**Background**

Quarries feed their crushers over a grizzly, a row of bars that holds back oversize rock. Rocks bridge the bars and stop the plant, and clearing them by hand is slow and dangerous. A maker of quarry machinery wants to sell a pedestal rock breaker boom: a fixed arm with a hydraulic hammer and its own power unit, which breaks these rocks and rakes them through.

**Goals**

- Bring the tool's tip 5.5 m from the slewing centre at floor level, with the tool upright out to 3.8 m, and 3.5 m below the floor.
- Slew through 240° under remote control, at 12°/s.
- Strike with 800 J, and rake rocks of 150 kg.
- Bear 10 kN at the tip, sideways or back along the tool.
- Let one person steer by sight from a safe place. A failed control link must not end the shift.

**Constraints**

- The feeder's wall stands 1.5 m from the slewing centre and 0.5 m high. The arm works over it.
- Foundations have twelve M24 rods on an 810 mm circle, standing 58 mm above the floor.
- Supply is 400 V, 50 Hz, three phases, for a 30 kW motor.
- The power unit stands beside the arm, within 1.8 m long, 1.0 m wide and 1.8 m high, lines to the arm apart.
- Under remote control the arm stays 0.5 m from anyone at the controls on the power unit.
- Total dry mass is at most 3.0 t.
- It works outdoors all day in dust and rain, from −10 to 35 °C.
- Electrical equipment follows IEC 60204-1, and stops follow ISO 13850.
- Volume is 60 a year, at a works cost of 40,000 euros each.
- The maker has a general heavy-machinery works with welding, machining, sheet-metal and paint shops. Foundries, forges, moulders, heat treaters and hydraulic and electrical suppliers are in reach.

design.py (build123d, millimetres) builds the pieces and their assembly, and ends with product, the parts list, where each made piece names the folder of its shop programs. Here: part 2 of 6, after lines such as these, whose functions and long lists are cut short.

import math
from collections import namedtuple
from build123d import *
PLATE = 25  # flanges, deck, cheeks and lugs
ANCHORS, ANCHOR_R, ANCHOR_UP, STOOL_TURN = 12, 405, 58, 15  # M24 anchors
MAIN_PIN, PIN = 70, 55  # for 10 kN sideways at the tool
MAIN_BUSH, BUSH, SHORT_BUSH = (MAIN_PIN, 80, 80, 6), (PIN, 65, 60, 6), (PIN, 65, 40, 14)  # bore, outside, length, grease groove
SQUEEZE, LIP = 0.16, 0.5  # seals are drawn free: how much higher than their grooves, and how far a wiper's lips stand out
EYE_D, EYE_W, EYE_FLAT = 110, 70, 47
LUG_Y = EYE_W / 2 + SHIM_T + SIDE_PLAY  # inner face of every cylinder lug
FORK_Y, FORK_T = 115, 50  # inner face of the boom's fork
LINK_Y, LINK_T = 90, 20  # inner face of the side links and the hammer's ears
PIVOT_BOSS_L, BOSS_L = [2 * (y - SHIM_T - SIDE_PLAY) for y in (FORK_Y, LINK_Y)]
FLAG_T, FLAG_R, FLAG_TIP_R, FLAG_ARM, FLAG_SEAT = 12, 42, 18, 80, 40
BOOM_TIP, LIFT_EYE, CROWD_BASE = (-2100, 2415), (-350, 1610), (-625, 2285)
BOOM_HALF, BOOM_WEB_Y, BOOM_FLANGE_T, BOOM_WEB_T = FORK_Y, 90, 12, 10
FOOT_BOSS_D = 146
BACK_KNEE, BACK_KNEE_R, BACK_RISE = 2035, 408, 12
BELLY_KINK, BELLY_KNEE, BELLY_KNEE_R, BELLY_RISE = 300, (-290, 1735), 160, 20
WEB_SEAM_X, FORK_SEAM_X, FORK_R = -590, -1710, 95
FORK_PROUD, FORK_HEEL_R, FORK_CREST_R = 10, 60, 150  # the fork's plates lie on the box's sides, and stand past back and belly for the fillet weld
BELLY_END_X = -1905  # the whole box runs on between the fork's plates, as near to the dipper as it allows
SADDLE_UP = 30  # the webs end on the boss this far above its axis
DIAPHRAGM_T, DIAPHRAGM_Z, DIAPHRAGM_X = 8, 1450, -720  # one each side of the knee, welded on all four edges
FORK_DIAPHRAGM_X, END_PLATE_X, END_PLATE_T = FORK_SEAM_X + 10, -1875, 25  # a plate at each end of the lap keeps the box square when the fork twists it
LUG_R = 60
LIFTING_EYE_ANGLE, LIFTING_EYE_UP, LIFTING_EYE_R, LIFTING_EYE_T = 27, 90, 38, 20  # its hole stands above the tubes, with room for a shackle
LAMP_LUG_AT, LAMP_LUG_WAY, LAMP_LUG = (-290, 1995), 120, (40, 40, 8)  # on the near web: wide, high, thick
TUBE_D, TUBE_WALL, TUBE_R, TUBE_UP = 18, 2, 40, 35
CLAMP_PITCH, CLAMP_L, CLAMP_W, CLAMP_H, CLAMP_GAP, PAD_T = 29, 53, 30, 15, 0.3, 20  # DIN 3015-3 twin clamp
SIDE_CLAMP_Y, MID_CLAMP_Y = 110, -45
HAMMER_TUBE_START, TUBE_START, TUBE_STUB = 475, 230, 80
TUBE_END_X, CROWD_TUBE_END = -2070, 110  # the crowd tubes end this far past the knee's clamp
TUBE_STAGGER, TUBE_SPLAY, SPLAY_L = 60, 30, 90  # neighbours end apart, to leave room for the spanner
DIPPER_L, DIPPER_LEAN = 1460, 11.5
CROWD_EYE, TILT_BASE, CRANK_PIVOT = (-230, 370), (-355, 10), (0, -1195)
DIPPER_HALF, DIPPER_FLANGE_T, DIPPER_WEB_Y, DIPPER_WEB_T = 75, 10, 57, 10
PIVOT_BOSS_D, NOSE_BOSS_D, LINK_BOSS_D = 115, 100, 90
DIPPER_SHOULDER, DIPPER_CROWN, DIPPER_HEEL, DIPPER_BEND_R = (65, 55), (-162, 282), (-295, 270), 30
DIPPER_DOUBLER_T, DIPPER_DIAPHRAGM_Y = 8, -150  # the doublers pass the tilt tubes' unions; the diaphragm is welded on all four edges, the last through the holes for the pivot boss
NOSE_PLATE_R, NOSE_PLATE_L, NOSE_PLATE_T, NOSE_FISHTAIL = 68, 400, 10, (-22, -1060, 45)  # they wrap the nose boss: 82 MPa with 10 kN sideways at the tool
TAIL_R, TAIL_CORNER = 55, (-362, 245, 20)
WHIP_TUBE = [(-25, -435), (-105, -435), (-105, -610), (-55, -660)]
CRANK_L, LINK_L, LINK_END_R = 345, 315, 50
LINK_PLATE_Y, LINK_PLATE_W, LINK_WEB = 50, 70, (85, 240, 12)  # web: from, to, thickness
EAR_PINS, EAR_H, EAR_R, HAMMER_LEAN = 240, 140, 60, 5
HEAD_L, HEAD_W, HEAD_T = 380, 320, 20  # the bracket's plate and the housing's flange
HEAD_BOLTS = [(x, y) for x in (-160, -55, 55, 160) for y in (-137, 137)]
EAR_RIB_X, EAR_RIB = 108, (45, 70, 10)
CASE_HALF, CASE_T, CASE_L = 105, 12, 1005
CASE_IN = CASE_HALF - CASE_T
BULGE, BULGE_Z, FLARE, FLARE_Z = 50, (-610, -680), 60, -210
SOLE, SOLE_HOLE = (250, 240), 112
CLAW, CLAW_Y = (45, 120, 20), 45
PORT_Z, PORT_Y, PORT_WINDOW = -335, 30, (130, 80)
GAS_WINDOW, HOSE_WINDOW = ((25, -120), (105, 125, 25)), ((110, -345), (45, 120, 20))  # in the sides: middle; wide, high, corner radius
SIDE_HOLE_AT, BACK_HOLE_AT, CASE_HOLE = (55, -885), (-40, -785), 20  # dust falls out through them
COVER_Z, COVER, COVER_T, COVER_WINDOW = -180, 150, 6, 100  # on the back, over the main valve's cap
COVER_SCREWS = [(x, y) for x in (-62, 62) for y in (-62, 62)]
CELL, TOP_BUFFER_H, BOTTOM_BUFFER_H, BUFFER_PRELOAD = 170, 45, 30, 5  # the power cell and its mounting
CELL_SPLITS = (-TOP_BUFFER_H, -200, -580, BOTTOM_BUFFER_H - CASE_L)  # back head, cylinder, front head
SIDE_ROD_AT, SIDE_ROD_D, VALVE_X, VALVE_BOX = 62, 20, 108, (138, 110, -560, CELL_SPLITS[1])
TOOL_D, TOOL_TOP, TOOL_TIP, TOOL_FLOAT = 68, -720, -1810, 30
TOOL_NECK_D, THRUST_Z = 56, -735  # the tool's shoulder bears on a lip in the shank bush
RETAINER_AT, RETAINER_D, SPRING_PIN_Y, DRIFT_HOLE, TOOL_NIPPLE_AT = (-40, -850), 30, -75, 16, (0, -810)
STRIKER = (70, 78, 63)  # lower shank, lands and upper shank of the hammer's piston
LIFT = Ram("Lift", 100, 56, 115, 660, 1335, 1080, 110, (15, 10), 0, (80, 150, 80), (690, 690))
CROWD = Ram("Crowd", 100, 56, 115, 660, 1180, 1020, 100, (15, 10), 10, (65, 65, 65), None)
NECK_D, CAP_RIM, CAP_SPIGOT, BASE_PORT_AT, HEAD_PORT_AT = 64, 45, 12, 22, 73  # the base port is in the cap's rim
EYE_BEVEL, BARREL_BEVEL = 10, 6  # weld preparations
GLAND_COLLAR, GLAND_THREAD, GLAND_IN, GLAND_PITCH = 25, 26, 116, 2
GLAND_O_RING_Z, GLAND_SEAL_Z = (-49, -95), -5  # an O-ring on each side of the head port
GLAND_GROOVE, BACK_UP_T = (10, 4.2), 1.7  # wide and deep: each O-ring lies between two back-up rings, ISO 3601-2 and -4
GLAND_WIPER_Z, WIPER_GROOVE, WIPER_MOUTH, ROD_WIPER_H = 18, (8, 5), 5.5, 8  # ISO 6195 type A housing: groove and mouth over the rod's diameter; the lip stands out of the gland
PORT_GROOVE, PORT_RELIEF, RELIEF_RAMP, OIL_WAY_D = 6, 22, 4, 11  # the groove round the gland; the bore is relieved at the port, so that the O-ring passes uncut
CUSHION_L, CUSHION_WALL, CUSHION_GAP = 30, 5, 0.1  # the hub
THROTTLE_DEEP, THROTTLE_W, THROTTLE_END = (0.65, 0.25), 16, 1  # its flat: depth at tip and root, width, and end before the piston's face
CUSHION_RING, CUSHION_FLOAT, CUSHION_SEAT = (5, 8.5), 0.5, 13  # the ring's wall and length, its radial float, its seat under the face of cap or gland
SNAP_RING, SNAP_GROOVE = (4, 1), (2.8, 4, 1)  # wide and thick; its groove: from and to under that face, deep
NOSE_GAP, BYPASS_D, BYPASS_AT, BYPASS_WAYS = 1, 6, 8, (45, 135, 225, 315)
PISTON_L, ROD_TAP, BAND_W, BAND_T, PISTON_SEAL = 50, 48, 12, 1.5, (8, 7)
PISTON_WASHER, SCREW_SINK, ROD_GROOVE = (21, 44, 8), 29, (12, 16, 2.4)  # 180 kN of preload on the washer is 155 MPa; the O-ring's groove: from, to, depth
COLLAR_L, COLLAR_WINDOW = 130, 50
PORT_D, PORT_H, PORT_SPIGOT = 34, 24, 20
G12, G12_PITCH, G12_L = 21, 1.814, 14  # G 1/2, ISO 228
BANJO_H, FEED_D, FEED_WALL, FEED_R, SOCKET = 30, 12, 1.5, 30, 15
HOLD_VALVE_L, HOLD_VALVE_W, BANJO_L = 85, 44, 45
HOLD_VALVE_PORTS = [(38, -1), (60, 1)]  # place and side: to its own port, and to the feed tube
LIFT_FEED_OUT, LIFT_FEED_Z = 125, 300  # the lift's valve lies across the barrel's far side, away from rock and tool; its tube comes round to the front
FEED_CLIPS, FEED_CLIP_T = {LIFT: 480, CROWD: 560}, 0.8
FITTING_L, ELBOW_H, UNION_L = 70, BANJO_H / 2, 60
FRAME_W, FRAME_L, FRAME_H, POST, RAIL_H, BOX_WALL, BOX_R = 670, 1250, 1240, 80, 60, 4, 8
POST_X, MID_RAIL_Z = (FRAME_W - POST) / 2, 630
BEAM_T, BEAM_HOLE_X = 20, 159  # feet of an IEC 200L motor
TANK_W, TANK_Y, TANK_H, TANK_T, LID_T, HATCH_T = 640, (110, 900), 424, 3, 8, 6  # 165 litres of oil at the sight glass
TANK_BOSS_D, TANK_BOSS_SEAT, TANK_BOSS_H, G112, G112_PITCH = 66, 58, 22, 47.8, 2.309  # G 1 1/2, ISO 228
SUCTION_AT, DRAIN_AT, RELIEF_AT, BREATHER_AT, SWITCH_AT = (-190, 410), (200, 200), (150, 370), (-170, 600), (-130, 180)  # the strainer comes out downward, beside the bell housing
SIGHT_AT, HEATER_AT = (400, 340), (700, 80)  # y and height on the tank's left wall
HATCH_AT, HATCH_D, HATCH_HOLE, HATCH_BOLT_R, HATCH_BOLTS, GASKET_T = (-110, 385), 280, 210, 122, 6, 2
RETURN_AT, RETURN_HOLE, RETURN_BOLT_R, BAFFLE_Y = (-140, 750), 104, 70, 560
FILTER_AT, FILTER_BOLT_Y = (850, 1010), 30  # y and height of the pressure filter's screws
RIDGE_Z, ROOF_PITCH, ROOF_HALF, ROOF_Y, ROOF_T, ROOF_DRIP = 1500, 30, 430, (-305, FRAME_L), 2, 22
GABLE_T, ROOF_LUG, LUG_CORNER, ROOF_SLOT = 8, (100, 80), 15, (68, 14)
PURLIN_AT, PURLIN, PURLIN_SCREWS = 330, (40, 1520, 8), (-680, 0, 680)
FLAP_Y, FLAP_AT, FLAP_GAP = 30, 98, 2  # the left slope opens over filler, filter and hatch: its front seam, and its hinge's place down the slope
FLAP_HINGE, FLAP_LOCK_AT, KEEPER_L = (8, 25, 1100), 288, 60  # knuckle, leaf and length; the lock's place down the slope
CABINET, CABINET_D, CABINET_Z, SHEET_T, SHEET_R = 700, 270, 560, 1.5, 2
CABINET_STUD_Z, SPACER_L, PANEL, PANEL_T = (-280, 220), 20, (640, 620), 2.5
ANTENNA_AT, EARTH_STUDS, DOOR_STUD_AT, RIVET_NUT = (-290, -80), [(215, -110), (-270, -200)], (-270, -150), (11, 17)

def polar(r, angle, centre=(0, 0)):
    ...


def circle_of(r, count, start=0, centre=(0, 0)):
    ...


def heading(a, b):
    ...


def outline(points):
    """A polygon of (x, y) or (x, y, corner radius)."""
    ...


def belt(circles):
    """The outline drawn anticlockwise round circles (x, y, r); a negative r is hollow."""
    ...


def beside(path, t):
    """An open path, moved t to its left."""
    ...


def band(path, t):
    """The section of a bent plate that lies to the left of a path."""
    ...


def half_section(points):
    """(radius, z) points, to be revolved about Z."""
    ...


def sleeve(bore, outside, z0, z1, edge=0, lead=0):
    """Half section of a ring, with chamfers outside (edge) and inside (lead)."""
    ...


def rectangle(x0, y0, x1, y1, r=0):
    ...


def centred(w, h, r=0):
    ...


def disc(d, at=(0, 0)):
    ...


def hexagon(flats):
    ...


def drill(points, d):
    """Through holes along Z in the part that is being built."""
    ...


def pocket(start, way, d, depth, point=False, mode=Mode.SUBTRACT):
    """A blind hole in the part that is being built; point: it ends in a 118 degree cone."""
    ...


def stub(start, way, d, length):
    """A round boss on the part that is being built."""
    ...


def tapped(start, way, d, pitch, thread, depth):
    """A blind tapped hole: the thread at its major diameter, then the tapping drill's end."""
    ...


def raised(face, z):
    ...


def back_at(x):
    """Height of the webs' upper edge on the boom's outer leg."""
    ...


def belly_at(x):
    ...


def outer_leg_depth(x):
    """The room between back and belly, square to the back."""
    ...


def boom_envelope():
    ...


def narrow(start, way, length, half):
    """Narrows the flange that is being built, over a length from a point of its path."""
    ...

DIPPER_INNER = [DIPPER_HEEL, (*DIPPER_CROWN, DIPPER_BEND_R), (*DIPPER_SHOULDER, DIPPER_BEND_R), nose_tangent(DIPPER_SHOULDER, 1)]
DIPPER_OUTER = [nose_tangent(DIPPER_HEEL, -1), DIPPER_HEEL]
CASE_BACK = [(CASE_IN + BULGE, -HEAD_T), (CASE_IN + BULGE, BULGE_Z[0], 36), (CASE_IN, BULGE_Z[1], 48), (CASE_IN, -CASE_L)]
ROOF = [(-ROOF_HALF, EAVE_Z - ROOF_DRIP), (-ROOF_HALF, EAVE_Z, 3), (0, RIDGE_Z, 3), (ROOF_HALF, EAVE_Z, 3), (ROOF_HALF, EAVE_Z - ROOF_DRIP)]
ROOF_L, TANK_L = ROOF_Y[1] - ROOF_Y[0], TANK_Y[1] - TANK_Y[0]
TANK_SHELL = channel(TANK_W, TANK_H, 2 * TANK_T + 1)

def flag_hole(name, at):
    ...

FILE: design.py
def make_boom_fork():
    """Welded all round, the toes dressed. With 10 kN sideways at the tool its seams bear about 80 MPa, as the plain box does, and the plate 105; with the slew stalled at 1.5 m, 180 and 235."""
    x, out = FORK_SEAM_X - FORK_HEEL_R, BOOM_FLANGE_T + FORK_PROUD
    heels = [(x, edge(x) + side * (out - FORK_HEEL_R) / math.cos(math.radians(rise)), FORK_HEEL_R) for edge, side, rise in ((belly_at, -1, BELLY_RISE), (back_at, 1, BACK_RISE))]
    crest = polar(out - FORK_CREST_R, 90 - BACK_RISE, (BELLY_END_X, back_at(BELLY_END_X)))
    with BuildPart() as fork:
        extrude(belt([*heels, (*crest, FORK_CREST_R), (*BOOM_TIP, FORK_R)]), FORK_T)
        drill([BOOM_TIP], MAIN_PIN)
        drill([flag_hole("pivot", BOOM_TIP)], 12)
    return fork.part


LOWER_LEG_DEPTH = FOOT_BOSS_D + (-FOOT_BOSS_D / 2 - BELLY_KNEE[0]) * (DIAPHRAGM_Z - BELLY_KINK) / (BELLY_KNEE[1] - BELLY_KINK)
DIAPHRAGM_SIZES = {"leg": (BOOM_WEB_Y, round(LOWER_LEG_DEPTH, 1), DIAPHRAGM_T, 80), "arm": (BOOM_WEB_Y, round(outer_leg_depth(DIAPHRAGM_X), 1), DIAPHRAGM_T, 80),  # half width, depth, thickness, vent
                   "fork": (BOOM_WEB_Y, round(outer_leg_depth(FORK_DIAPHRAGM_X), 1), END_PLATE_T, 10), "end": (FORK_Y, round(outer_leg_depth(END_PLATE_X), 1), END_PLATE_T, 10)}


def make_diaphragm(which):
    half, depth, t, vent = DIAPHRAGM_SIZES[which]
    with BuildPart() as plate:
        extrude(rectangle(-half, 0, half, depth), t)
        drill([(0, depth / 2)], vent)
    return plate.part


def make_lift_lug():
    with BuildPart() as lug:
        blank = belt([(*LIFT_EYE, LUG_R), (-215, 1370), (-150, 1700), (-700, 1915), (-695, 1542, -280)])
        extrude(max((blank - boom_envelope()).faces(), key=lambda f: f.area), PLATE)
        drill([LIFT_EYE], PIN)
        drill([flag_hole("lift rod", LIFT_EYE)], 12)
    return lug.part


def make_crowd_lug():
    with BuildPart() as lug:
        blank = belt([(*CROWD_BASE, TAIL_R), (CROWD_BASE[0] - 85, back_at(CROWD_BASE[0] - 85)), (-290, back_at(-290)), (-290, back_at(-290) + 22)])
        extrude(blank - boom_envelope(), PLATE)
        drill([CROWD_BASE], PIN)
        drill([flag_hole("crowd base", CROWD_BASE)], 12)
    return lug.part


KNEE_CENTRE = (FOOT_BOSS_D / 2 - BACK_KNEE_R, BACK_KNEE - BACK_KNEE_R * math.tan(math.radians(90 - BACK_RISE) / 2))


def make_lifting_eye():
    r = BACK_KNEE_R + BOOM_FLANGE_T
    with BuildPart() as eye:
        extrude(belt([(r + LIFTING_EYE_UP, 0, LIFTING_EYE_R), (r - 15, 50), (r - 15, -50)]) - disc(2 * r), LIFTING_EYE_T)
        drill([(r + LIFTING_EYE_UP, 0)], 40)
    return eye.part


def make_lamp_lug():
    wide, high, t = LAMP_LUG
    eye = (0, high - wide / 2)
    with BuildPart() as lug:
        extrude(belt([(-wide / 2, 0), (wide / 2, 0), (*eye, wide / 2)]), t)
        drill([eye], 11)
    return lug.part


BOOM_PAD_HOLES = [(0, y) for y in (-SIDE_CLAMP_Y, MID_CLAMP_Y, SIDE_CLAMP_Y)]


def make_boom_pad(t=PAD_T):
    with BuildPart() as pad:
        extrude(centred(CLAMP_W, 2 * SIDE_CLAMP_Y + CLAMP_L, 3), t)
        drill(BOOM_PAD_HOLES, 8)
    return pad.part


def make_dipper_pad():
    with BuildPart() as pad:
        extrude(centred(CLAMP_W, CLAMP_L, 3), PAD_T)
        drill([(0, 0)], 8)
    return pad.part


def make_clamp_half():
    with BuildPart() as half:
        extrude(centred(CLAMP_W, CLAMP_L, 2), CLAMP_H - CLAMP_GAP)
        for y in (-CLAMP_PITCH / 2, CLAMP_PITCH / 2):
            pocket((-CLAMP_W, y, CLAMP_H), (1, 0, 0), TUBE_D, 2 * CLAMP_W)
        drill([(0, 0)], 8.6)
    return half.part


TUBE_X = FOOT_BOSS_D / 2 + BOOM_FLANGE_T + TUBE_UP


def tube_at(x):
    return back_at(x) + (BOOM_FLANGE_T + TUBE_UP) / math.cos(math.radians(BACK_RISE))


KNEE_PAD_WAY, TUBE_KNEE_R = (90 - BACK_RISE) / 2, BACK_KNEE_R + BOOM_FLANGE_T + TUBE_UP


def boom_tube(start, whole=True, splayed=False):
    """The centre line of a tube on the boom's back."""
    low, high = [polar(TUBE_KNEE_R / math.cos(math.radians(KNEE_PAD_WAY / 2)), f * KNEE_PAD_WAY, KNEE_CENTRE) for f in (0.5, 1.5)]
    rest = [high, (TUBE_END_X, tube_at(TUBE_END_X))] if whole else [polar(CROWD_TUBE_END, KNEE_PAD_WAY + 90, polar(TUBE_KNEE_R, KNEE_PAD_WAY, KNEE_CENTRE))]
    if splayed:
        way = heading(*[low, *rest][-2:])
        corner = polar(-TUBE_STUB, way, rest.pop())
        rest += [corner, polar(SPLAY_L, way - TUBE_SPLAY, corner)]
    return [(*p, 0) for p in ((TUBE_X + TUBE_STUB, start), (TUBE_X, start), low, *rest)]


TUBES = {"Hammer tube": boom_tube(HAMMER_TUBE_START), "Tilt tube": boom_tube(TUBE_START, splayed=True), "Crowd tube": boom_tube(TUBE_START, False),
         "Raised crowd tube": boom_tube(TUBE_START + TUBE_STAGGER, False, True), "Whip tube": [(*p, 0) for p in WHIP_TUBE]}


def make_tube(points, d=TUBE_D, wall=TUBE_WALL, r=TUBE_R):
    points, edges = [Vector(p) for p in points], []
    here = points[0]
    for a, b, c in zip(points, points[1:], points[2:]):
        came, goes = (b - a).normalized(), (c - b).normalized()
        reach = r * math.tan(math.radians(came.get_angle(goes)) / 2)
        edges += [Edge.make_line(here, b - came * reach), Edge.make_tangent_arc(b - came * reach, came, here := b + goes * reach)]
    with BuildPart() as tube:
        sweep(Plane(points[0], z_dir=points[1] - points[0]) * (disc(d) - disc(d - 2 * wall)), Wire([*edges, Edge.make_line(here, points[-1])]))
    return tube.part


# ================================================================ dipper
def dipper_box():
    return outline(DIPPER_INNER + DIPPER_OUTER[:1])


def dipper_envelope():
    path = beside(DIPPER_OUTER[:1] + DIPPER_INNER, DIPPER_FLANGE_T)
    return outline(path)


def make_dipper_web():
    with BuildPart() as web:
        extrude(dipper_box() - disc(NOSE_BOSS_D, (0, -DIPPER_L)) - rectangle(-80, -DIPPER_L - 80, 80, -DIPPER_L + SADDLE_UP), DIPPER_WEB_T)
        drill([(0, 0)], PIVOT_BOSS_D + 0.4)
        drill([CRANK_PIVOT], LINK_BOSS_D + 0.4)
    return web.part


def make_dipper_inner_flange():
    with BuildPart() as plate:
        extrude(band(DIPPER_INNER, DIPPER_FLANGE_T), DIPPER_HALF, both=True)
        narrow(DIPPER_INNER[-1], heading(DIPPER_INNER[-1], DIPPER_SHOULDER), NOSE_PLATE_L, DIPPER_WEB_Y + DIPPER_WEB_T)
    return plate.part


def make_dipper_outer_flange():
    with BuildPart() as plate:
        extrude(rectangle(NOSE_PLATE_L, -DIPPER_HALF, math.dist(*DIPPER_OUTER), DIPPER_HALF), DIPPER_FLANGE_T)
        extrude(rectangle(0, -DIPPER_WEB_Y - DIPPER_WEB_T, NOSE_PLATE_L, DIPPER_WEB_Y + DIPPER_WEB_T), DIPPER_FLANGE_T)
        drill([(NOSE_BOSS_D, 0)], 10)  # vent and drain
    return plate.part


def across_dipper(y):
    """x of the outer and the inner flange at a place along the dipper."""
    return [a[0] + (b[0] - a[0]) * (y - a[1]) / (b[1] - a[1]) for a, b in (DIPPER_OUTER, DIPPER_INNER[-2:])]


def make_dipper_diaphragm():
    outer, inner = across_dipper(DIPPER_DIAPHRAGM_Y)
    with BuildPart() as plate:
        extrude(rectangle(outer, -DIPPER_WEB_Y, inner, DIPPER_WEB_Y), DIAPHRAGM_T)
        drill([((outer + inner) / 2, 0)], 50)
    return plate.part


def make_dipper_doubler():
    with BuildPart() as doubler:
        extrude(outline([(across_dipper(-260)[0] + 20, -340, 25), (-70, -250, 60), (45, -230, 25), (45, 45, 20), (-165, 260, 25), (-272, 250, 15)]) - disc(PIVOT_BOSS_D + 0.4), DIPPER_DOUBLER_T)
    return doubler.part


def make_nose_plate():
    nose, (x, y, r), corners = (0, -DIPPER_L), NOSE_FISHTAIL, []
    for start, toward, side in ((DIPPER_INNER[-1], DIPPER_SHOULDER, -1), (*DIPPER_OUTER, 1)):
        end = polar(NOSE_PLATE_L, heading(start, toward), start)
        corners.append([polar(out, heading(start, toward) + 90 * side, end) for out in (NOSE_PLATE_R - NOSE_BOSS_D / 2, -10)])
    with BuildPart() as plate:
        extrude(belt([(*nose, NOSE_PLATE_R), *corners[0], (x, y, -r), *corners[1][::-1]]), NOSE_PLATE_T)
        drill([nose], NOSE_BOSS_D + 0.4)
        drill([CRANK_PIVOT], LINK_BOSS_D + 0.4)
    return plate.part


def make_tail_plate():
    with BuildPart() as tail:
        blank = belt([(*CROWD_EYE, TAIL_R), TAIL_CORNER, (*TILT_BASE, TAIL_R - 5), (-225, -95), (-15, 120)])
        extrude(blank - dipper_envelope(), PLATE)
        drill([CROWD_EYE, TILT_BASE], PIN)
        drill([flag_hole("crowd rod", CROWD_EYE), flag_hole("tilt base", TILT_BASE)], 12)
    return tail.part


# ================================================================ tilt linkage
CRANK_PINS, CRANK_TAPS = [(0, 0), (CRANK_L, 0)], [(FLAG_ARM, 0), (CRANK_L - FLAG_ARM, 0)]
KNUCKLE_BOSS_L = BOSS_L / 2 - LUG_Y


def make_side_link():
    with BuildPart() as link:
        extrude(belt([(*p, LINK_END_R) for p in CRANK_PINS]), LINK_T)
        drill(CRANK_PINS, PIN)
        drill(CRANK_TAPS, 12)
    return link.part


def make_link_plate():
    with BuildPart() as plate:
        extrude(rectangle(0, -LINK_PLATE_W / 2, LINK_L, LINK_PLATE_W / 2) - disc(LINK_BOSS_D) - disc(LINK_BOSS_D, (LINK_L, 0)), LINK_T)
    return plate.part


def make_link_web():
    with BuildPart() as web:
        extrude(rectangle(LINK_WEB[0], -LINK_PLATE_Y, LINK_WEB[1], LINK_PLATE_Y), LINK_WEB[2])
    return web.part


# ================================================================ hammer bracket and housing, about the top of the housing's flange
EAR_HOLES = [(x, EAR_H) for x in (EAR_PINS / 2, -EAR_PINS / 2)]
EAR_TAPS = [(x, EAR_H) for x in (EAR_PINS / 2 - FLAG_ARM, FLAG_ARM - EAR_PINS / 2)]


def make_bracket_plate():
    with BuildPart() as plate:
        extrude(centred(HEAD_L, HEAD_W, 20), HEAD_T)
        drill(HEAD_BOLTS, 22)
    return plate.part


def make_ear():
    foot = HEAD_L / 2 - 25
    with BuildPart() as ear:
        extrude(belt([(-foot, HEAD_T), (foot, HEAD_T), *[(*p, EAR_R) for p in EAR_HOLES]]), LINK_T)
        drill(EAR_HOLES, PIN)
        drill(EAR_TAPS, 12)
    return ear.part


def make_ear_rib():
    w, h, t = EAR_RIB
    with BuildPart() as rib:
        extrude(outline([(0, 10), (10, 0), (w, 0), (w, 10), (10, h), (0, h)]), t)
    return rib.part


def make_case_flange():
    with BuildPart() as flange:
        extrude(centred(HEAD_L, HEAD_W, 20) - rectangle(-CASE_IN, -CASE_IN, CASE_IN + BULGE, CASE_IN), HEAD_T)
        drill(HEAD_BOLTS, 22)
    return flange.part


def make_case_side():
    edge = CASE_HALF + 5
    with BuildPart() as side:
        extrude(outline([(-edge, -CASE_L), (edge, -CASE_L), (edge, BULGE_Z[1] - 5, 30), (edge + BULGE, BULGE_Z[0] - 5, 40), (edge + BULGE, -HEAD_T), (-edge - FLARE, -HEAD_T), (-edge, FLARE_Z, 100)]), CASE_T)
        drill([RETAINER_AT, TOOL_NIPPLE_AT], RETAINER_D + 6)  # service holes
        drill([SIDE_HOLE_AT], CASE_HOLE)
        for at, window in (GAS_WINDOW, HOSE_WINDOW):
            extrude(Pos(*at) * centred(*window), CASE_T, mode=Mode.SUBTRACT)
    return side.part


GAS_VALVE_AT = (0, -120)
COVER_TAPS = [(CASE_HALF + BULGE, COVER_Z + y, x) for x, y in COVER_SCREWS]


def make_case_front():
    with BuildPart() as wall:
        extrude(rectangle(-CASE_IN, -CASE_L, CASE_IN, -HEAD_T), CASE_T)
        drill([(SPRING_PIN_Y, RETAINER_AT[1])], DRIFT_HOLE)  # the tool's spring pin is driven out through it
    return wall.part


def make_case_back():
    with BuildPart() as wall:
        extrude(band(CASE_BACK, CASE_T), CASE_IN, both=True)
        extrude(Plane((CASE_IN + BULGE, PORT_Z, 0), x_dir=(0, 0, 1), z_dir=(1, 0, 0)) * centred(*PORT_WINDOW, 20), CASE_T, mode=Mode.SUBTRACT)
        pocket((CASE_IN, RETAINER_AT[1], -SPRING_PIN_Y), (1, 0, 0), DRIFT_HOLE, CASE_T)
        pocket((CASE_IN, BACK_HOLE_AT[1], -BACK_HOLE_AT[0]), (1, 0, 0), CASE_HOLE, CASE_T)
        extrude(Plane((CASE_IN + BULGE, COVER_Z, 0), x_dir=(0, 0, 1), z_dir=(1, 0, 0)) * centred(COVER_WINDOW, COVER_WINDOW, 20), CASE_T, mode=Mode.SUBTRACT)
        for place in COVER_TAPS:
            pocket(place, (-1, 0, 0), 8, CASE_T)
    return wall.part


def make_case_cover():
    with BuildPart() as cover:
        extrude(centred(COVER, COVER, 12), COVER_T)
        drill(COVER_SCREWS, 9)
    return cover.part


def make_case_sole():
    with BuildPart() as sole:
        extrude(centred(*SOLE, 15) - disc(SOLE_HOLE), PLATE)
    return sole.part


def make_claw():
    out, high, t = CLAW
    with BuildPart() as claw:
        extrude(outline([(0, 0), (out, 0, 10), (out, high - 45, 15), (10, high), (0, high)]), t)
    return claw.part


def make_wear_pad(which):  # each is dressed to its welded housing; the mean thickness is drawn
    half = CASE_IN - 0.3 if which == "side" else CELL / 2 - 0.3
    top = VALVE_BOX[2] - 0.3 if which == "back" else CELL_SPLITS[0] - 0.3
    with BuildPart() as pad:
        extrude(rectangle(-half, CELL_SPLITS[3], half, top), CASE_IN - CELL / 2)
        if which == "side":
            drill([RETAINER_AT, TOOL_NIPPLE_AT], RETAINER_D + 6)
            drill([SIDE_HOLE_AT], CASE_HOLE)
            extrude(Pos(*GAS_WINDOW[0]) * centred(*GAS_WINDOW[1]), CASE_IN, mode=Mode.SUBTRACT)
        else:
            if which == "back":
                drill([BACK_HOLE_AT], CASE_HOLE)
            for side in (-1, 1):
                extrude(Pos(side * CELL / 2, RETAINER_AT[1]) * centred(CELL + 2 * SPRING_PIN_Y + DRIFT_HOLE, DRIFT_HOLE, 5), CASE_IN, mode=Mode.SUBTRACT)
    return pad.part


# ================================================================ hammer power cell (bought), z up the tool
SIDE_RODS = [(x, y) for x in (-SIDE_ROD_AT, SIDE_ROD_AT) for y in (-SIDE_ROD_AT, SIDE_ROD_AT)]
CHAMBERS = {"lower": (-480, -450), "pilot": (-413, -403), "middle": (-372, -358), "upper": (-252, -225)}
STRIKER_Z = (-690, -470, -415, -350, -300, -150)  # striking face, the two lands, top
RETAINER_SLEEVE = (100, -225, -170)
OIL_SEAL_Z, TOP_SEAL_Z, SIDE_ROD_END = (-565, -540), (-213, -190), -630
TOOL_BUSHES = {"shank": (100, -790, -700), "front": (105, -1020, -890)}
SPOOL, SPOOL_TRAVEL, NIPPLE_SINK = (32, -420, -275), 20, 12  # diameter, foot, top of the upper land
STEM_D, STEM_FEED_Z, STEM_VENT_Z, CAP_THREAD = 20, -222, -259, 18  # pressure on its stem always pushes the spool down; the pilot, on the whole diameter, lifts it


def cell_block(z0, z1):
    return Solid.extrude(raised(centred(CELL, CELL, 8), z0), (0, 0, z1 - z0))


def make_back_head():
    top, foot = CELL_SPLITS[:2]
    with BuildPart() as head:
        add(cell_block(foot, top))
        pocket((0, 0, foot), (0, 0, 1), RETAINER_SLEEVE[0], RETAINER_SLEEVE[2] - foot)
        pocket((0, 0, foot), (0, 0, 1), 92, top - foot - 20)  # nitrogen chamber
        pocket((0, -CELL / 2, GAS_VALVE_AT[1]), (0, 1, 0), 24, 25)
        pocket((0, -CELL / 2, GAS_VALVE_AT[1]), (0, 1, 0), 4, 45)
        drill(SIDE_RODS, SIDE_ROD_D + 1)
    return head.part


def make_gas_valve():
    with BuildPart() as valve:
        revolve(sleeve(4, 24, 0, 12), Axis.Z)
        extrude(raised(hexagon(17), 12), 11)
    return valve.part


def make_hammer_cylinder():
    top, foot = CELL_SPLITS[1:3]
    out, wide, low, high = VALVE_BOX
    middle = {name: sum(z) / 2 for name, z in CHAMBERS.items()}
    with BuildPart() as body:
        add(cell_block(foot, top))
        extrude(raised(rectangle(CELL / 2 - 10, -wide / 2, out, wide / 2, 6), low), high - low)
        pocket((0, 0, foot), (0, 0, 1), STRIKER[0] + 0.1, top - foot)
        pocket((0, 0, top), (0, 0, -1), STRIKER[1] + 0.1, top - CHAMBERS["lower"][0])
        pocket((0, 0, top), (0, 0, -1), RETAINER_SLEEVE[0], top - RETAINER_SLEEVE[1])
        for z0, z1 in CHAMBERS.values():
            pocket((0, 0, z0), (0, 0, 1), 90, z1 - z0)
        for z in OIL_SEAL_Z:
            pocket((0, 0, z), (0, 0, 1), STRIKER[0] + 15, 11)
        drill(SIDE_RODS, SIDE_ROD_D + 1)
        pocket((VALVE_X, 0, high), (0, 0, -1), SPOOL[0], high - SPOOL[1])
        for y, chamber, land, stem in ((-PORT_Y, "lower", -290, STEM_FEED_Z), (PORT_Y, "middle", -345, STEM_VENT_Z)):  # pressure and return galleries
            pocket((out, y, PORT_Z), (-1, 0, 0), G12, G12_L + 2)
            pocket((out, y, PORT_Z), (-1, 0, 0), 12, out - VALVE_X)
            ends = [PORT_Z, middle[chamber], land, stem]
            pocket((VALVE_X + 2, y, min(ends) - 4), (0, 0, 1), 14, max(ends) - min(ends) + 8)
            pocket((VALVE_X, y, middle[chamber]), (-1, 0, 0), 11, VALVE_X - 20)
            pocket((VALVE_X, y, land), (0, -y, 0), 10, PORT_Y - 5)
            pocket((VALVE_X, y, stem), (0, -y, 0), 6, PORT_Y - 5)
        pocket((VALVE_X, 0, middle["pilot"]), (-1, 0, 0), 7, VALVE_X - 30)
        pocket((VALVE_X, 0, -315), (-1, 0, 0), 11, VALVE_X - 62)  # valve to upper chamber
        pocket((66, 0, -320), (0, 0, 1), 14, middle["upper"] + 325)
        pocket((66, 0, middle["upper"]), (-1, 0, 0), 11, 30)
    return body.part


def make_main_valve():
    r, stem, (_, foot, top) = SPOOL[0] / 2 - 0.02, STEM_D / 2 - 0.02, SPOOL
    with BuildPart() as spool:
        revolve(half_section([(0, foot), (6, foot), (6, -402), (r, -402), (r, -352), (r - 5, -352), (r - 5, -308), (r, -308), (r, top), (stem, top), (stem, top + SPOOL_TRAVEL + 8), (0, top + SPOOL_TRAVEL + 8)]), Axis.Z)
    return spool.part


def make_valve_cap():
    foot, top = SPOOL[2] + SPOOL_TRAVEL, VALVE_BOX[3]
    with BuildPart() as cap:
        stub((0, 0, foot), (0, 0, 1), SPOOL[0], top - foot)
        extrude(raised(hexagon(36), top), 12)
        pocket((0, 0, foot), (0, 0, 1), STEM_D, top - CAP_THREAD - foot)
        revolve(sleeve(SPOOL[0] - 5, SPOOL[0], STEM_FEED_Z - 4, STEM_FEED_Z + 4), Axis.Z, mode=Mode.SUBTRACT)
        pocket((0, -SPOOL[0], STEM_FEED_Z), (0, 1, 0), 6, 2 * SPOOL[0])
    return cap.part


def make_seal_retainer():
    d, low, high = RETAINER_SLEEVE
    with BuildPart() as retainer:
        revolve(sleeve(STRIKER[2] + 0.1, d, low, high, 1), Axis.Z)
        for z in TOP_SEAL_Z:
            pocket((0, 0, z), (0, 0, 1), STRIKER[2] + 15, 11)
    return retainer.part


def make_u_cup(bore, outside, height):
    r, w = bore / 2, (outside - bore) / 2
    with BuildPart() as seal:
        revolve(half_section([(r + w / 2, 0.55 * height), (r + 0.3 * w, height), (r + 0.12 * w, height), (r - SQUEEZE * w / 2, 0.82 * height), (r + 0.07 * w, 0),
                              (r + 0.93 * w, 0), (r + w + SQUEEZE * w / 2, 0.82 * height), (r + 0.88 * w, height), (r + 0.7 * w, height)]), Axis.Z)
    return seal.part


def make_hammer_piston():
    (low, land, high), z = [d / 2 for d in STRIKER], STRIKER_Z
    with BuildPart() as piston:
        revolve(half_section([(0, z[0]), (low - 4, z[0]), (low, z[0] + 8), (low, z[1]), (land, z[1]), (land, z[2]), (low, z[2]), (low, z[3]), (land, z[3]), (land, z[4]),
                              (high, z[4]), (high, z[5] - 5), (high - 2, z[5]), (0, z[5])]), Axis.Z)
    return piston.part


def make_front_head():
    top, foot = CELL_SPLITS[2:]
    with BuildPart() as head:
        add(cell_block(foot, top))
        drill([(0, 0)], 88)
        for d, z0, z1 in TOOL_BUSHES.values():
            pocket((0, 0, foot), (0, 0, 1), d, z1 - foot)
        for x, y in SIDE_RODS:
            pocket((x, y, top), (0, 0, -1), SIDE_ROD_D, top - SIDE_ROD_END + 5)
        pocket((RETAINER_AT[0], 80.2, RETAINER_AT[1]), (0, -1, 0), RETAINER_D + 0.2, CELL)
        pocket((RETAINER_AT[0], 0, RETAINER_AT[1]), (0, 1, 0), DRIFT_HOLE, CELL)
        pocket((-CELL / 2, SPRING_PIN_Y, RETAINER_AT[1]), (1, 0, 0), 10, CELL)
        for d, depth in ((24, NIPPLE_SINK), (10, NIPPLE_SINK + 9), (5, CELL / 2)):
            pocket((TOOL_NIPPLE_AT[0], -CELL / 2, TOOL_NIPPLE_AT[1]), (0, 1, 0), d, depth)
    return head.part


def make_tool_bush(which):
    d, z0, z1 = TOOL_BUSHES[which]
    with BuildPart() as bush:
        revolve(sleeve(TOOL_D + 1, d, z0, z1, 1, 2), Axis.Z)
        if which == "shank":
            revolve(sleeve(TOOL_NECK_D + 1, d - 2, THRUST_Z, z1), Axis.Z)  # thrust lip
    return bush.part


def make_tool_retainer():
    with BuildPart() as retainer:
        revolve(sleeve(0, RETAINER_D, -70, 80, 2), Axis.Z)
    return retainer.part


def make_spring_pin():
    with BuildPart() as pin:
        extrude(disc(10) - disc(6) - rectangle(0, -0.7, 6, 0.7), 75)
    return pin.part


def make_side_rod():
    with BuildPart() as rod:
        revolve(sleeve(0, SIDE_ROD_D, SIDE_ROD_END, CELL_SPLITS[0] + 24, 1), Axis.Z)
        extrude(raised(hexagon(30), CELL_SPLITS[0]), 20)  # its nut
    return rod.part


def make_moil_point():
    r, neck, shoulder, (x, z) = TOOL_D / 2, TOOL_NECK_D / 2, THRUST_Z - TOOL_FLOAT, RETAINER_AT
    with BuildPart() as tool:
        revolve(half_section([(0, TOOL_TIP), (5, TOOL_TIP), (r, TOOL_TIP + 110), (r, shoulder), (neck, shoulder), (neck, TOOL_TOP - 4), (neck - 2, TOOL_TOP), (0, TOOL_TOP)]), Axis.Z)
        extrude(Plane.XZ * belt([(x, z, RETAINER_D / 2 + 0.1), (x, z - TOOL_FLOAT - 5, RETAINER_D / 2 + 0.1)]), r, both=True, mode=Mode.SUBTRACT)  # the retainer only keeps it from falling out
    return tool.part


def make_top_buffer():
    with BuildPart() as buffer:
        extrude(Pos(BULGE / 2, 0) * centred(2 * CASE_IN + BULGE - 0.6, 2 * CASE_IN - 0.6, 4), TOP_BUFFER_H + BUFFER_PRELOAD)  # drawn free
        drill(SIDE_RODS, 38)
    return buffer.part


def make_bottom_buffer():
    with BuildPart() as buffer:
        extrude(centred(2 * CASE_IN - 0.6, 2 * CASE_IN - 0.6, 4) - disc(SOLE_HOLE), BOTTOM_BUFFER_H)
    return buffer.part

# ================================================================ cylinders, z from the base pin toward the rod
def barrel_span(ram):
    return ram.flare + CAP_RIM, ram.head - GLAND_COLLAR


def piston_foot(ram):
    """Where the piston's back lies with the cylinder closed."""
    return ram.head - GLAND_COLLAR - GLAND_IN - ram.stroke - PISTON_L


def rod_length(ram):
    return ram.closed - EYE_FLAT - piston_foot(ram) - PISTON_L


def cushion_d(ram):
    return ram.rod + 2 * CUSHION_WALL


def cushion_bores(ram):
    """The pocket round the hub, and the recess round the ring."""
    return cushion_d(ram) + 2 * CUSHION_FLOAT, cushion_d(ram) + 2 * (CUSHION_RING[0] + CUSHION_FLOAT)


def snap_groove(ram, face, inward):
    """Diameter, from and to; inward is the way along z from the face into the cap or gland."""
    return cushion_bores(ram)[1] + 2 * SNAP_GROOVE[2], *sorted(face + inward * depth for depth in SNAP_GROOVE[:2])


def cushion_seat(ram, face, inward):
    """Recess, groove and bypass holes in the cap or gland that is being built."""
    pocket((0, 0, face), (0, 0, inward), cushion_bores(ram)[1], CUSHION_SEAT)
    revolve(sleeve(0, *snap_groove(ram, face, inward)), Axis.Z, mode=Mode.SUBTRACT)
    for way in BYPASS_WAYS:
        pocket((0, 0, face + inward * BYPASS_AT), (*polar(1, way), 0), BYPASS_D, ram.bore / 2)


def ram_ports(ram):
    """Base port and head port: place along the barrel, direction round it, radius of its seat."""
    return (ram.flare + BASE_PORT_AT, ram.ways[0], ram.outside / 2), (barrel_span(ram)[1] - HEAD_PORT_AT, ram.ways[2], ram.outside / 2)


def feed_radius(ram):
    return ram.outside / 2 + PORT_H + BANJO_H / 2


def feed_line(ram):
    """The tube from the holding valve on the base port to the banjo on the head port."""
    base, run, head = [polar(feed_radius(ram), way) for way in ram.ways]
    (z0, way, _), (z1, _, _) = ram_ports(ram)
    start = [*[(*polar(out, way + 90, base), z0) for out in (HOLD_VALVE_L - SOCKET, LIFT_FEED_OUT)], (*run, LIFT_FEED_Z)] if ram is LIFT else [(*base, z0 + HOLD_VALVE_L - SOCKET)]
    step = [(*run, ram.crossing[0]), (*head, ram.crossing[1])] if ram.crossing else []
    return [*start, *step, (*head, z1 - BANJO_L + SOCKET)]


def make_feed_clip():
    """One strip goes round the barrel."""
    tube = (feed_radius(LIFT), 0)
    with BuildPart() as clip:
        extrude(disc(LIFT.outside + 2 * FEED_CLIP_T) + belt([(0, 0, 14 + FEED_CLIP_T), (*tube, 4 + FEED_CLIP_T)]) + disc(FEED_D + 2 * FEED_CLIP_T, tube), 8, both=True)
        extrude(disc(LIFT.outside) + belt([(0, 0, 14), (*tube, 4)]) + disc(FEED_D, tube), 8, both=True, mode=Mode.SUBTRACT)
    return clip.part


def make_barrel(ram):
    (start, end), r, big, (z, way, _) = barrel_span(ram), ram.bore / 2, ram.outside / 2, ram_ports(ram)[1]
    low, high = z - PORT_RELIEF / 2, z + PORT_RELIEF / 2
    with BuildPart() as barrel:
        revolve(half_section([(r, start), (big - BARREL_BEVEL, start), (big, start + BARREL_BEVEL), (big, end), (r + 2.5, end), (r + 2.5, end - GLAND_THREAD - 2), (r + 1.4, end - GLAND_THREAD - 2),
                              (r + 1.4, end - GLAND_THREAD - 8), (r, end - GLAND_THREAD - 12), (r, high + RELIEF_RAMP), (r + 1.4, high), (r + 1.4, low), (r, low - RELIEF_RAMP)]), Axis.Z)
        pocket((0, 0, z), (*polar(1, way), 0), PORT_SPIGOT, ram.outside)
    return barrel.part


def make_barrel_collar():
    end = barrel_span(CROWD)[1] - 8
    with BuildPart() as collar:
        revolve(sleeve(CROWD.outside + 0.3, CROWD.outside + 2 * CROWD.collar, end - COLLAR_L, end, 4), Axis.Z)
        pocket((0, 0, ram_ports(CROWD)[1][0]), (*polar(1, CROWD.ways[2]), 0), COLLAR_WINDOW, CROWD.outside)  # the port is welded to the barrel itself
    return collar.part


def cap_floor(ram):
    return ram.flare + BASE_PORT_AT - PORT_SPIGOT / 2 - 2


def make_cap(ram):
    start, stop, (z, way, big) = barrel_span(ram)[0], piston_foot(ram), ram_ports(ram)[0]
    r, nose, well = ram.bore / 2 - 0.1, ram.bore / 2 - NOSE_GAP, cushion_bores(ram)[0] / 2
    with BuildPart() as cap:
        revolve(half_section([(0, EYE_FLAT), (NECK_D / 2 - EYE_BEVEL, EYE_FLAT), (NECK_D / 2, EYE_FLAT + EYE_BEVEL), (NECK_D / 2, ram.flare - 15), (big, ram.flare), (big, start), (r, start), (r, start + CAP_SPIGOT - 1),
                              (nose, start + CAP_SPIGOT), (nose, stop - 0.5), (nose - 0.5, stop), (well, stop), (well, cap_floor(ram)), (0, cap_floor(ram))]), Axis.Z)
        cushion_seat(ram, stop, -1)
        pocket((0, 0, z), (*polar(1, way), 0), PORT_SPIGOT, ram.outside)
    return cap.part


def make_eye():
    with BuildPart() as eye:
        revolve(sleeve(BUSH[1], EYE_D, -EYE_W / 2, EYE_W / 2, 2, 1.5), Axis.Z)
        extrude(rectangle(EYE_FLAT, -EYE_D, EYE_D, EYE_D), EYE_W, both=True, mode=Mode.SUBTRACT)
    return eye.part


def make_rod(ram):
    r, length = (ram.rod - 0.06) / 2, rod_length(ram)
    with BuildPart() as rod:
        revolve(half_section([(0, 0), (r - 1.5, 0), (r, 4), (r, length - EYE_BEVEL), (r - EYE_BEVEL, length), (0, length)]), Axis.Z)
        revolve(sleeve(ram.rod - 2 * ROD_GROOVE[2], ram.rod, *ROD_GROOVE[:2]), Axis.Z, mode=Mode.SUBTRACT)
        tapped((0, 0, 0), (0, 0, 1), 20, 2.5, ROD_TAP, ROD_TAP + 9)
    return rod.part


PISTON_BANDS, SCREW_SEAT_Z = (4, PISTON_L - 4 - BAND_W), SCREW_SINK - CUSHION_L


def throttle(ram, end):
    """The flat on the base (-1) or head (1) hub: its plane, with x from the hub's tip toward the piston."""
    tip = ((cushion_d(ram) - CUSHION_GAP) / 2 - THROTTLE_DEEP[0], 0, PISTON_L / 2 + end * (PISTON_L / 2 + CUSHION_L))
    rise = THROTTLE_DEEP[0] - THROTTLE_DEEP[1]
    return Plane(tip, x_dir=(rise, 0, -end * CUSHION_L), z_dir=(CUSHION_L, 0, end * rise))


def make_piston(ram):
    r, hub, seat, sink, low, high = ram.bore / 2 - 0.25, (cushion_d(ram) - CUSHION_GAP) / 2, ram.rod / 2, PISTON_WASHER[1] / 2 + 0.5, -CUSHION_L, PISTON_L + CUSHION_L
    with BuildPart() as piston:
        revolve(half_section([(sink, low), (hub - 1.5, low), (hub, low + 4), (hub, 0), (r - 1, 0), (r, 1), (r, PISTON_L - 1), (r - 1, PISTON_L), (hub, PISTON_L), (hub, high - 4), (hub - 1.5, high),
                              (seat + 1, high), (seat, high - 3), (seat, PISTON_L), (10.5, PISTON_L), (10.5, SCREW_SEAT_Z), (sink, SCREW_SEAT_Z)]), Axis.Z)
        for z in PISTON_BANDS:
            revolve(sleeve(ram.bore - 2 * BAND_T - 0.08, ram.bore, z, z + BAND_W), Axis.Z, mode=Mode.SUBTRACT)
        revolve(sleeve(ram.bore - 2 * PISTON_SEAL[1], ram.bore, (PISTON_L - PISTON_SEAL[0]) / 2, (PISTON_L + PISTON_SEAL[0]) / 2), Axis.Z, mode=Mode.SUBTRACT)
        for end in (-1, 1):
            extrude(throttle(ram, end) * belt([(x, 0, THROTTLE_W / 2) for x in (-1, CUSHION_L - THROTTLE_END - THROTTLE_W / 2)]), 2, mode=Mode.SUBTRACT)
    return piston.part


def make_cushion_ring(ram):
    wall, length = CUSHION_RING
    with BuildPart() as ring:
        revolve(sleeve(cushion_d(ram), cushion_d(ram) + 2 * wall, 0, length, 0.3, 0.5), Axis.Z)
    return ring.part


def make_snap_ring(ram):
    groove = snap_groove(ram, 0, 1)[0]
    with BuildPart() as ring:
        revolve(sleeve(groove - 2 * SNAP_RING[0], groove, 0, SNAP_RING[1]), Axis.Z, 340)
    return ring.part


def make_guide_ring(ram):
    with BuildPart() as ring:
        revolve(sleeve(ram.bore - 2 * BAND_T - 0.08, ram.bore - 0.08, 0.1, BAND_W - 0.1), Axis.Z, 357)
    return ring.part


def make_piston_seal(ram):
    half, deep, r = PISTON_SEAL[0] / 2 - 0.3, PISTON_SEAL[1], ram.bore / 2
    side = [(r - deep, half - 1), (r - deep + 1, half), (r - deep + 2, half), (r - deep / 2, half - 2), (r - 2, half), (r - 1, half), (r + SQUEEZE * deep, half - 2)]
    with BuildPart() as seal:
        revolve(half_section(side + [(x, -z) for x, z in side[::-1]]), Axis.Z)
    return seal.part


def spanner_holes(ram):
    return circle_of(ram.outside / 2 - 12, 2)


def gland_grooves(ram):
    """Bottom diameter, from and to of the O-rings' grooves."""
    wide, deep = GLAND_GROOVE
    return [(ram.bore - 2 * deep, z - wide / 2, z + wide / 2) for z in GLAND_O_RING_Z]


def make_gland(ram):
    r, nose, big, bore, well, mouth = ram.bore / 2 - 0.04, ram.bore / 2 - NOSE_GAP, ram.outside / 2, ram.rod / 2 + 0.05, cushion_bores(ram)[0] / 2, (ram.rod + WIPER_MOUTH) / 2
    thread, floor, land = ram.bore / 2 + 2.5, OIL_WAY_D / 2 + 0.5 - HEAD_PORT_AT, CUSHION_SEAT - GLAND_IN
    with BuildPart() as gland:
        revolve(half_section([(well, -GLAND_IN), (nose - 0.5, -GLAND_IN), (nose, 0.5 - GLAND_IN), (nose, land - 2), (r, land), (r, -GLAND_THREAD), (thread - 1.5, -GLAND_THREAD), (thread, 1.5 - GLAND_THREAD),
                              (thread, -4), (thread - 1.6, -4), (thread - 1.6, 0), (big, 0), (big, GLAND_COLLAR - 3), (big - 3, GLAND_COLLAR), (mouth + 0.5, GLAND_COLLAR), (mouth, GLAND_COLLAR - 0.5),
                              (mouth, GLAND_WIPER_Z), (bore, GLAND_WIPER_Z), (bore, floor + 1), (bore + 1, floor), (well, floor)]), Axis.Z)
        cushion_seat(ram, -GLAND_IN, 1)
        for d, z0, z1 in gland_grooves(ram):
            revolve(sleeve(d, ram.bore, z0, z1), Axis.Z, mode=Mode.SUBTRACT)
        revolve(sleeve(ram.bore - 2 * PORT_GROOVE, ram.bore, -HEAD_PORT_AT - PORT_SPIGOT / 2, PORT_SPIGOT / 2 - HEAD_PORT_AT), Axis.Z, mode=Mode.SUBTRACT)
        pocket((-big, 0, -HEAD_PORT_AT), (1, 0, 0), OIL_WAY_D, ram.outside)
        pocket((0, 0, GLAND_SEAL_Z), (0, 0, 1), ram.rod + ram.seal[0], ram.seal[1] + 1)
        pocket((0, 0, GLAND_WIPER_Z), (0, 0, 1), ram.rod + WIPER_GROOVE[0], WIPER_GROOVE[1])
        for x, y in spanner_holes(ram):
            pocket((x, y, GLAND_COLLAR), (0, 0, -1), 8, 8, point=True)
    return gland.part


def make_back_up_ring(ram):
    return make_ring(ram.bore - 2 * GLAND_GROOVE[1], ram.bore, BACK_UP_T)


def make_rod_wiper(ram):
    r, big, neck, foot = ram.rod / 2, (ram.rod + WIPER_GROOVE[0]) / 2, (ram.rod + WIPER_MOUTH) / 2 - 0.2, WIPER_GROOVE[1] - 0.1
    with BuildPart() as wiper:
        revolve(half_section([(r + 0.8, 0), (big, 0), (big, foot), (neck, foot), (neck, foot + 1), (r + 0.3, ROD_WIPER_H), (r - LIP, ROD_WIPER_H), (r + 0.8, foot)]), Axis.Z)
    return wiper.part


def make_o_ring(bore, cord):
    with BuildPart() as ring:
        Torus((bore + cord) / 2, cord / 2)
    return ring.part


def make_ring(bore, outside, height):
    with BuildPart() as ring:
        revolve(sleeve(bore, outside, 0, height), Axis.Z)
    return ring.part


def make_port():
    with BuildPart() as port:
        revolve(half_section([(5, -4), (PORT_SPIGOT / 2 - 0.1, -4), (PORT_SPIGOT / 2 - 0.1, 0), (PORT_D / 2, 0), (PORT_D / 2, PORT_H - 1), (PORT_D / 2 - 1, PORT_H), (5, PORT_H)]), Axis.Z)
        tapped((0, 0, PORT_H), (0, 0, -1), G12, 1.8, G12_L + 1, G12_L + 5)
    return port.part


def make_holding_valve():
    with BuildPart() as valve:
        extrude(rectangle(-22, -HOLD_VALVE_W / 2, HOLD_VALVE_L, HOLD_VALVE_W / 2, 2), BANJO_H)
        drill([(0, 0)], G12 + 0.3)
        pocket((0, 0, BANJO_H / 2 - 6), (0, 0, 1), 28, 12)  # gallery round the hollow bolt
        pocket((HOLD_VALVE_L, 0, BANJO_H / 2), (-1, 0, 0), FEED_D, SOCKET)
        for (x, side), end in zip(HOLD_VALVE_PORTS, (0, HOLD_VALVE_L)):
            extrude(Pos(x, 0, BANJO_H) * hexagon(17), 8)  # cartridge
            pocket((x, side * HOLD_VALVE_W / 2, BANJO_H / 2), (0, -side, 0), G12, G12_L + 1)
            pocket((x, -5 * side, BANJO_H / 2), (0, side, 0), OIL_WAY_D, HOLD_VALVE_W / 2)
            pocket((x, 0, BANJO_H / 2), (side, 0, 0), 10, abs(end - x))
    return valve.part


def make_banjo():
    with BuildPart() as banjo:
        revolve(sleeve(0, PORT_D + 2, 0, BANJO_H, 3), Axis.Z)
        stub((0, 0, BANJO_H / 2), (1, 0, 0), 18, BANJO_L)
        extrude(Plane((BANJO_L - 14, 0, BANJO_H / 2), z_dir=(1, 0, 0)) * hexagon(22), 14)
        drill([(0, 0)], G12 + 0.3)
        pocket((0, 0, BANJO_H / 2 - 6), (0, 0, 1), 28, 12)  # gallery round the hollow bolt
        pocket((BANJO_L, 0, BANJO_H / 2), (-1, 0, 0), FEED_D, SOCKET)
        pocket((0, 0, BANJO_H / 2), (1, 0, 0), 10, BANJO_L)
    return banjo.part


def make_hollow_bolt():
    with BuildPart() as bolt:
        extrude(hexagon(27), 8)
        stub((0, 0, 0), (0, 0, -1), G12, BANJO_H + G12_L - 2)
        pocket((0, 0, -5), (0, 0, -1), 11, BANJO_H + G12_L)
        pocket((-G12, 0, -BANJO_H / 2), (1, 0, 0), 10, 2 * G12)
    return bolt.part


# ================================================================ hose ends and fasteners (bought)
def make_hose_fitting():
    with BuildPart() as fitting:
        revolve(half_section([(0, -G12_L), (G12 / 2, -G12_L), (G12 / 2, 32), (13.5, 32), (13.5, FITTING_L), (0, FITTING_L)]), Axis.Z)
        extrude(hexagon(27), 9)
        extrude(raised(hexagon(27), 12), 17)
        drill([(0, 0)], 11)
    return fitting.part


def make_hose_elbow():
    with BuildPart() as elbow:
        revolve(sleeve(0, PORT_D + 2, 0, BANJO_H, 3), Axis.Z)
        stub((0, 0, ELBOW_H), (1, 0, 0), 18, 32)
        stub((32, 0, ELBOW_H), (1, 0, 0), 27, FITTING_L - 32)
        drill([(0, 0)], G12 + 0.3)
        pocket((0, 0, ELBOW_H - 6), (0, 0, 1), 28, 12)  # gallery round the hollow bolt
        pocket((0, 0, ELBOW_H), (1, 0, 0), 10, FITTING_L)
    return elbow.part


def make_tube_union():
    with BuildPart() as union:
        extrude(raised(hexagon(32), -SOCKET), SOCKET + 3)  # nut M26 x 1.5, ISO 8434-1
        extrude(raised(hexagon(27), 3), 9)
        stub((0, 0, 12), (0, 0, 1), 21, 10)
        stub((0, 0, 22), (0, 0, 1), 27, UNION_L - 22)
        pocket((0, 0, 0), (0, 0, -1), TUBE_D, SOCKET)
        drill([(0, 0)], 12)
    return union.part


HEXAGONS = {8: (13, 5.3, 6.8), 10: (16, 6.4, 8.4), 12: (18, 7.5, 10.8), 16: (24, 10, 14.1), 20: (30, 12.5, 16.9), 24: (36, 15, 20.2)}  # flats, head, nut: ISO 4017, ISO 7040
LOCK_NUT_H = {16: 19.1, 20: 22.8, 24: 27.1}


def crowned(flats, height):
    """The turned shape that chamfers a hexagon's corners."""
    c = 0.062 * flats
    return half_section([(0, 0), (flats / 2, 0), (flats / 2 + 1.3 * c, c), (flats / 2 + 1.3 * c, height - c), (flats / 2, height), (0, height)])


def make_bolt(d, length):
    flats, head, _ = HEXAGONS[d]
    with BuildPart() as bolt:
        extrude(hexagon(flats), head)
        revolve(crowned(flats - 0.02, head), Axis.Z, mode=Mode.INTERSECT)
        revolve(half_section([(0, -length), (d / 2 - 0.6, -length), (d / 2, 0.6 - length), (d / 2, 0), (0, 0)]), Axis.Z)
    return bolt.part


def make_nut(d):
    flats, _, height = HEXAGONS[d]
    with BuildPart() as nut:
        extrude(hexagon(flats) - disc(d), height)
        revolve(crowned(flats - 0.02, height), Axis.Z, mode=Mode.INTERSECT)
        revolve(half_section([(d / 2, height), (0.47 * flats, height), (0.47 * flats, LOCK_NUT_H[d] - 1.5), (0.4 * flats, LOCK_NUT_H[d]), (d / 2, LOCK_NUT_H[d])]), Axis.Z)  # collar with the nylon insert
    return nut.part


def make_cap_screw(d, length):
    head, key = {3: (5.5, 2.5), 4: (7, 3), 6: (10, 5), 8: (13, 6), 10: (16, 8), 12: (18, 10), 16: (24, 14), 20: (30, 17)}[d]  # ISO 4762
    with BuildPart() as screw:
        revolve(half_section([(0, -length), (d / 2 - 0.4, -length), (d / 2, 0.4 - length), (d / 2, 0), (head / 2, 0), (head / 2, 0.9 * d), (head / 2 - 0.1 * d, d), (0, d)]), Axis.Z)
        extrude(raised(hexagon(key), d / 2), d, mode=Mode.SUBTRACT)
    return screw.part


def make_anchor():
    with BuildPart() as anchor:
        revolve(sleeve(0, 24, 0, ANCHOR_UP, 1), Axis.Z)
    return anchor.part


# ================================================================ power unit: frame, tank and roof
POST_L = FRAME_H - 2 * RAIL_H
CABINET_MID = CABINET_Z + CABINET / 2
CABINET_STUDS = [(x, z) for x in (-POST_X, POST_X) for z in CABINET_STUD_Z]
POST_TAPS = [CABINET_MID + z - RAIL_H for z in CABINET_STUD_Z]
TANK_MID = sum(TANK_Y) / 2


def make_box_section(high, length, taps=()):
    with BuildPart() as tube:
        extrude(centred(high, POST, BOX_R) - centred(high - 2 * BOX_WALL, POST - 2 * BOX_WALL, BOX_R - BOX_WALL), length)
        for z in taps:
            pocket((0, 0, z), (0, -1, 0), RIVET_NUT[0], POST)
    return tube.part


def make_rivet_nut():
    with BuildPart() as nut:
        revolve(sleeve(8, RIVET_NUT[0], -RIVET_NUT[1], 0), Axis.Z)
        pocket((0, 0, 0), (0, 0, -1), 9, 8)
    return nut.part


BEAM_HOLES = [(-BEAM_HOLE_X, 0), (BEAM_HOLE_X, 0)]


def make_beam():
    with BuildPart() as beam:
        extrude(centred(FRAME_W - 2 * POST, POST), BEAM_T)
        drill(BEAM_HOLES, 12)
    return beam.part


def make_tank_shell():
    with BuildPart() as shell:
        extrude(band(TANK_SHELL, TANK_T), TANK_L / 2, both=True)
        for x, y in (SUCTION_AT, DRAIN_AT, RELIEF_AT):
            pocket((x, 0, TANK_MID - y), (0, 1, 0), TANK_BOSS_SEAT, TANK_T)
        for y, z in (SIGHT_AT, HEATER_AT):
            pocket((-TANK_W / 2, z, TANK_MID - y), (1, 0, 0), TANK_BOSS_SEAT, TANK_T)
    return shell.part


def make_tank_end():
    with BuildPart() as end:
        extrude(outline(beside(TANK_SHELL, TANK_T)), TANK_T)
    return end.part


def make_baffle():
    half = TANK_W / 2 - TANK_T
    with BuildPart() as baffle:
        extrude(outline([(-half, 60), (60 - half, TANK_T), (half - 60, TANK_T), (half, 60), (half, 280), (-half, 280)]), TANK_T)
    return baffle.part


HATCH_HOLES = circle_of(HATCH_BOLT_R, HATCH_BOLTS)
RETURN_HOLES = circle_of(RETURN_BOLT_R, 4, 45)
LID_TAPS = [(HATCH_AT[0] + x, HATCH_AT[1] + y) for x, y in HATCH_HOLES] + [(RETURN_AT[0] + x, RETURN_AT[1] + y) for x, y in RETURN_HOLES]


def make_tank_lid():
    with BuildPart() as lid:
        extrude(rectangle(-TANK_W / 2, TANK_Y[0], TANK_W / 2, TANK_Y[1], 2), LID_T)
        drill([HATCH_AT], HATCH_HOLE)
        drill([RETURN_AT], RETURN_HOLE)
        drill([BREATHER_AT, SWITCH_AT], TANK_BOSS_SEAT)
        drill(LID_TAPS, 8)
    return lid.part


def make_hatch():
    with BuildPart() as hatch:
        extrude(disc(HATCH_D), HATCH_T)
        drill(HATCH_HOLES, 9)
    return hatch.part


def make_hatch_gasket():
    with BuildPart() as gasket:
        extrude(disc(HATCH_D) - disc(HATCH_HOLE), GASKET_T)
        drill(HATCH_HOLES, 9)
    return gasket.part


def make_tank_boss():
    r, seat, big = G112 / 2, TANK_BOSS_SEAT / 2 - 0.15, TANK_BOSS_D / 2
    with BuildPart() as boss:
        revolve(half_section([(r, -TANK_T), (seat, -TANK_T), (seat, 0), (big, 0), (big, TANK_BOSS_H - 1), (big - 1, TANK_BOSS_H), (r, TANK_BOSS_H)]), Axis.Z)
    return boss.part


FILTER_HOLES = [(-FILTER_BOLT_Y, 0), (FILTER_BOLT_Y, 0)]


def make_filter_pad():
    with BuildPart() as pad:
        extrude(centred(2 * FILTER_BOLT_Y + 40, 40, 3), PAD_T)
        drill(FILTER_HOLES, 8)
    return pad.part


def on_slope(side, along, out):
    """A point of the gable: down one slope from the ridge, and out from the roof's underside."""
    x, z = polar(out, 90 - ROOF_PITCH, polar(along, -ROOF_PITCH, (0, RIDGE_Z)))
    return side * x, z


def make_gable():
    (wide, high), (w, _, t) = ROOF_LUG, PURLIN
    eave, shoulder = [(x + math.sin(math.radians(ROOF_PITCH))) / math.cos(math.radians(ROOF_PITCH)) for x in (FRAME_W / 2, wide / 2)]
    half = [(FRAME_W / 2, FRAME_H), on_slope(1, eave, -1), on_slope(1, PURLIN_AT + w / 2 + 0.2, -1), on_slope(1, PURLIN_AT + w / 2 + 0.2, -t), on_slope(1, PURLIN_AT - w / 2 - 0.2, -t),
            on_slope(1, PURLIN_AT - w / 2 - 0.2, -1), on_slope(1, shoulder, -1), (wide / 2, RIDGE_Z + high, LUG_CORNER)]
    with BuildPart() as gable:
        extrude(outline(half + [(-p[0], *p[1:]) for p in half[::-1]]), GABLE_T)
        extrude(Pos(0, RIDGE_Z + high - 38) * centred(56, 32, 15), GABLE_T, mode=Mode.SUBTRACT)  # lifting slot
    return gable.part


def make_purlin():
    with BuildPart() as purlin:
        extrude(centred(*PURLIN[:2], 3), PURLIN[2])
        drill([(0, y) for y in PURLIN_SCREWS], 8)
    return purlin.part


ROOF_MID, FLAP_MID = sum(ROOF_Y) / 2, (FLAP_Y + ROOF_Y[1]) / 2
ROOF_SCREWS = [(-1, PURLIN_SCREWS[0]), *[(1, y) for y in PURLIN_SCREWS]]
FLAP = [*ROOF[:2], on_slope(-1, FLAP_AT + FLAP_GAP / 2, 0)]
FLAP_AXIS = on_slope(-1, FLAP_AT, ROOF_T + FLAP_HINGE[0] / 2)
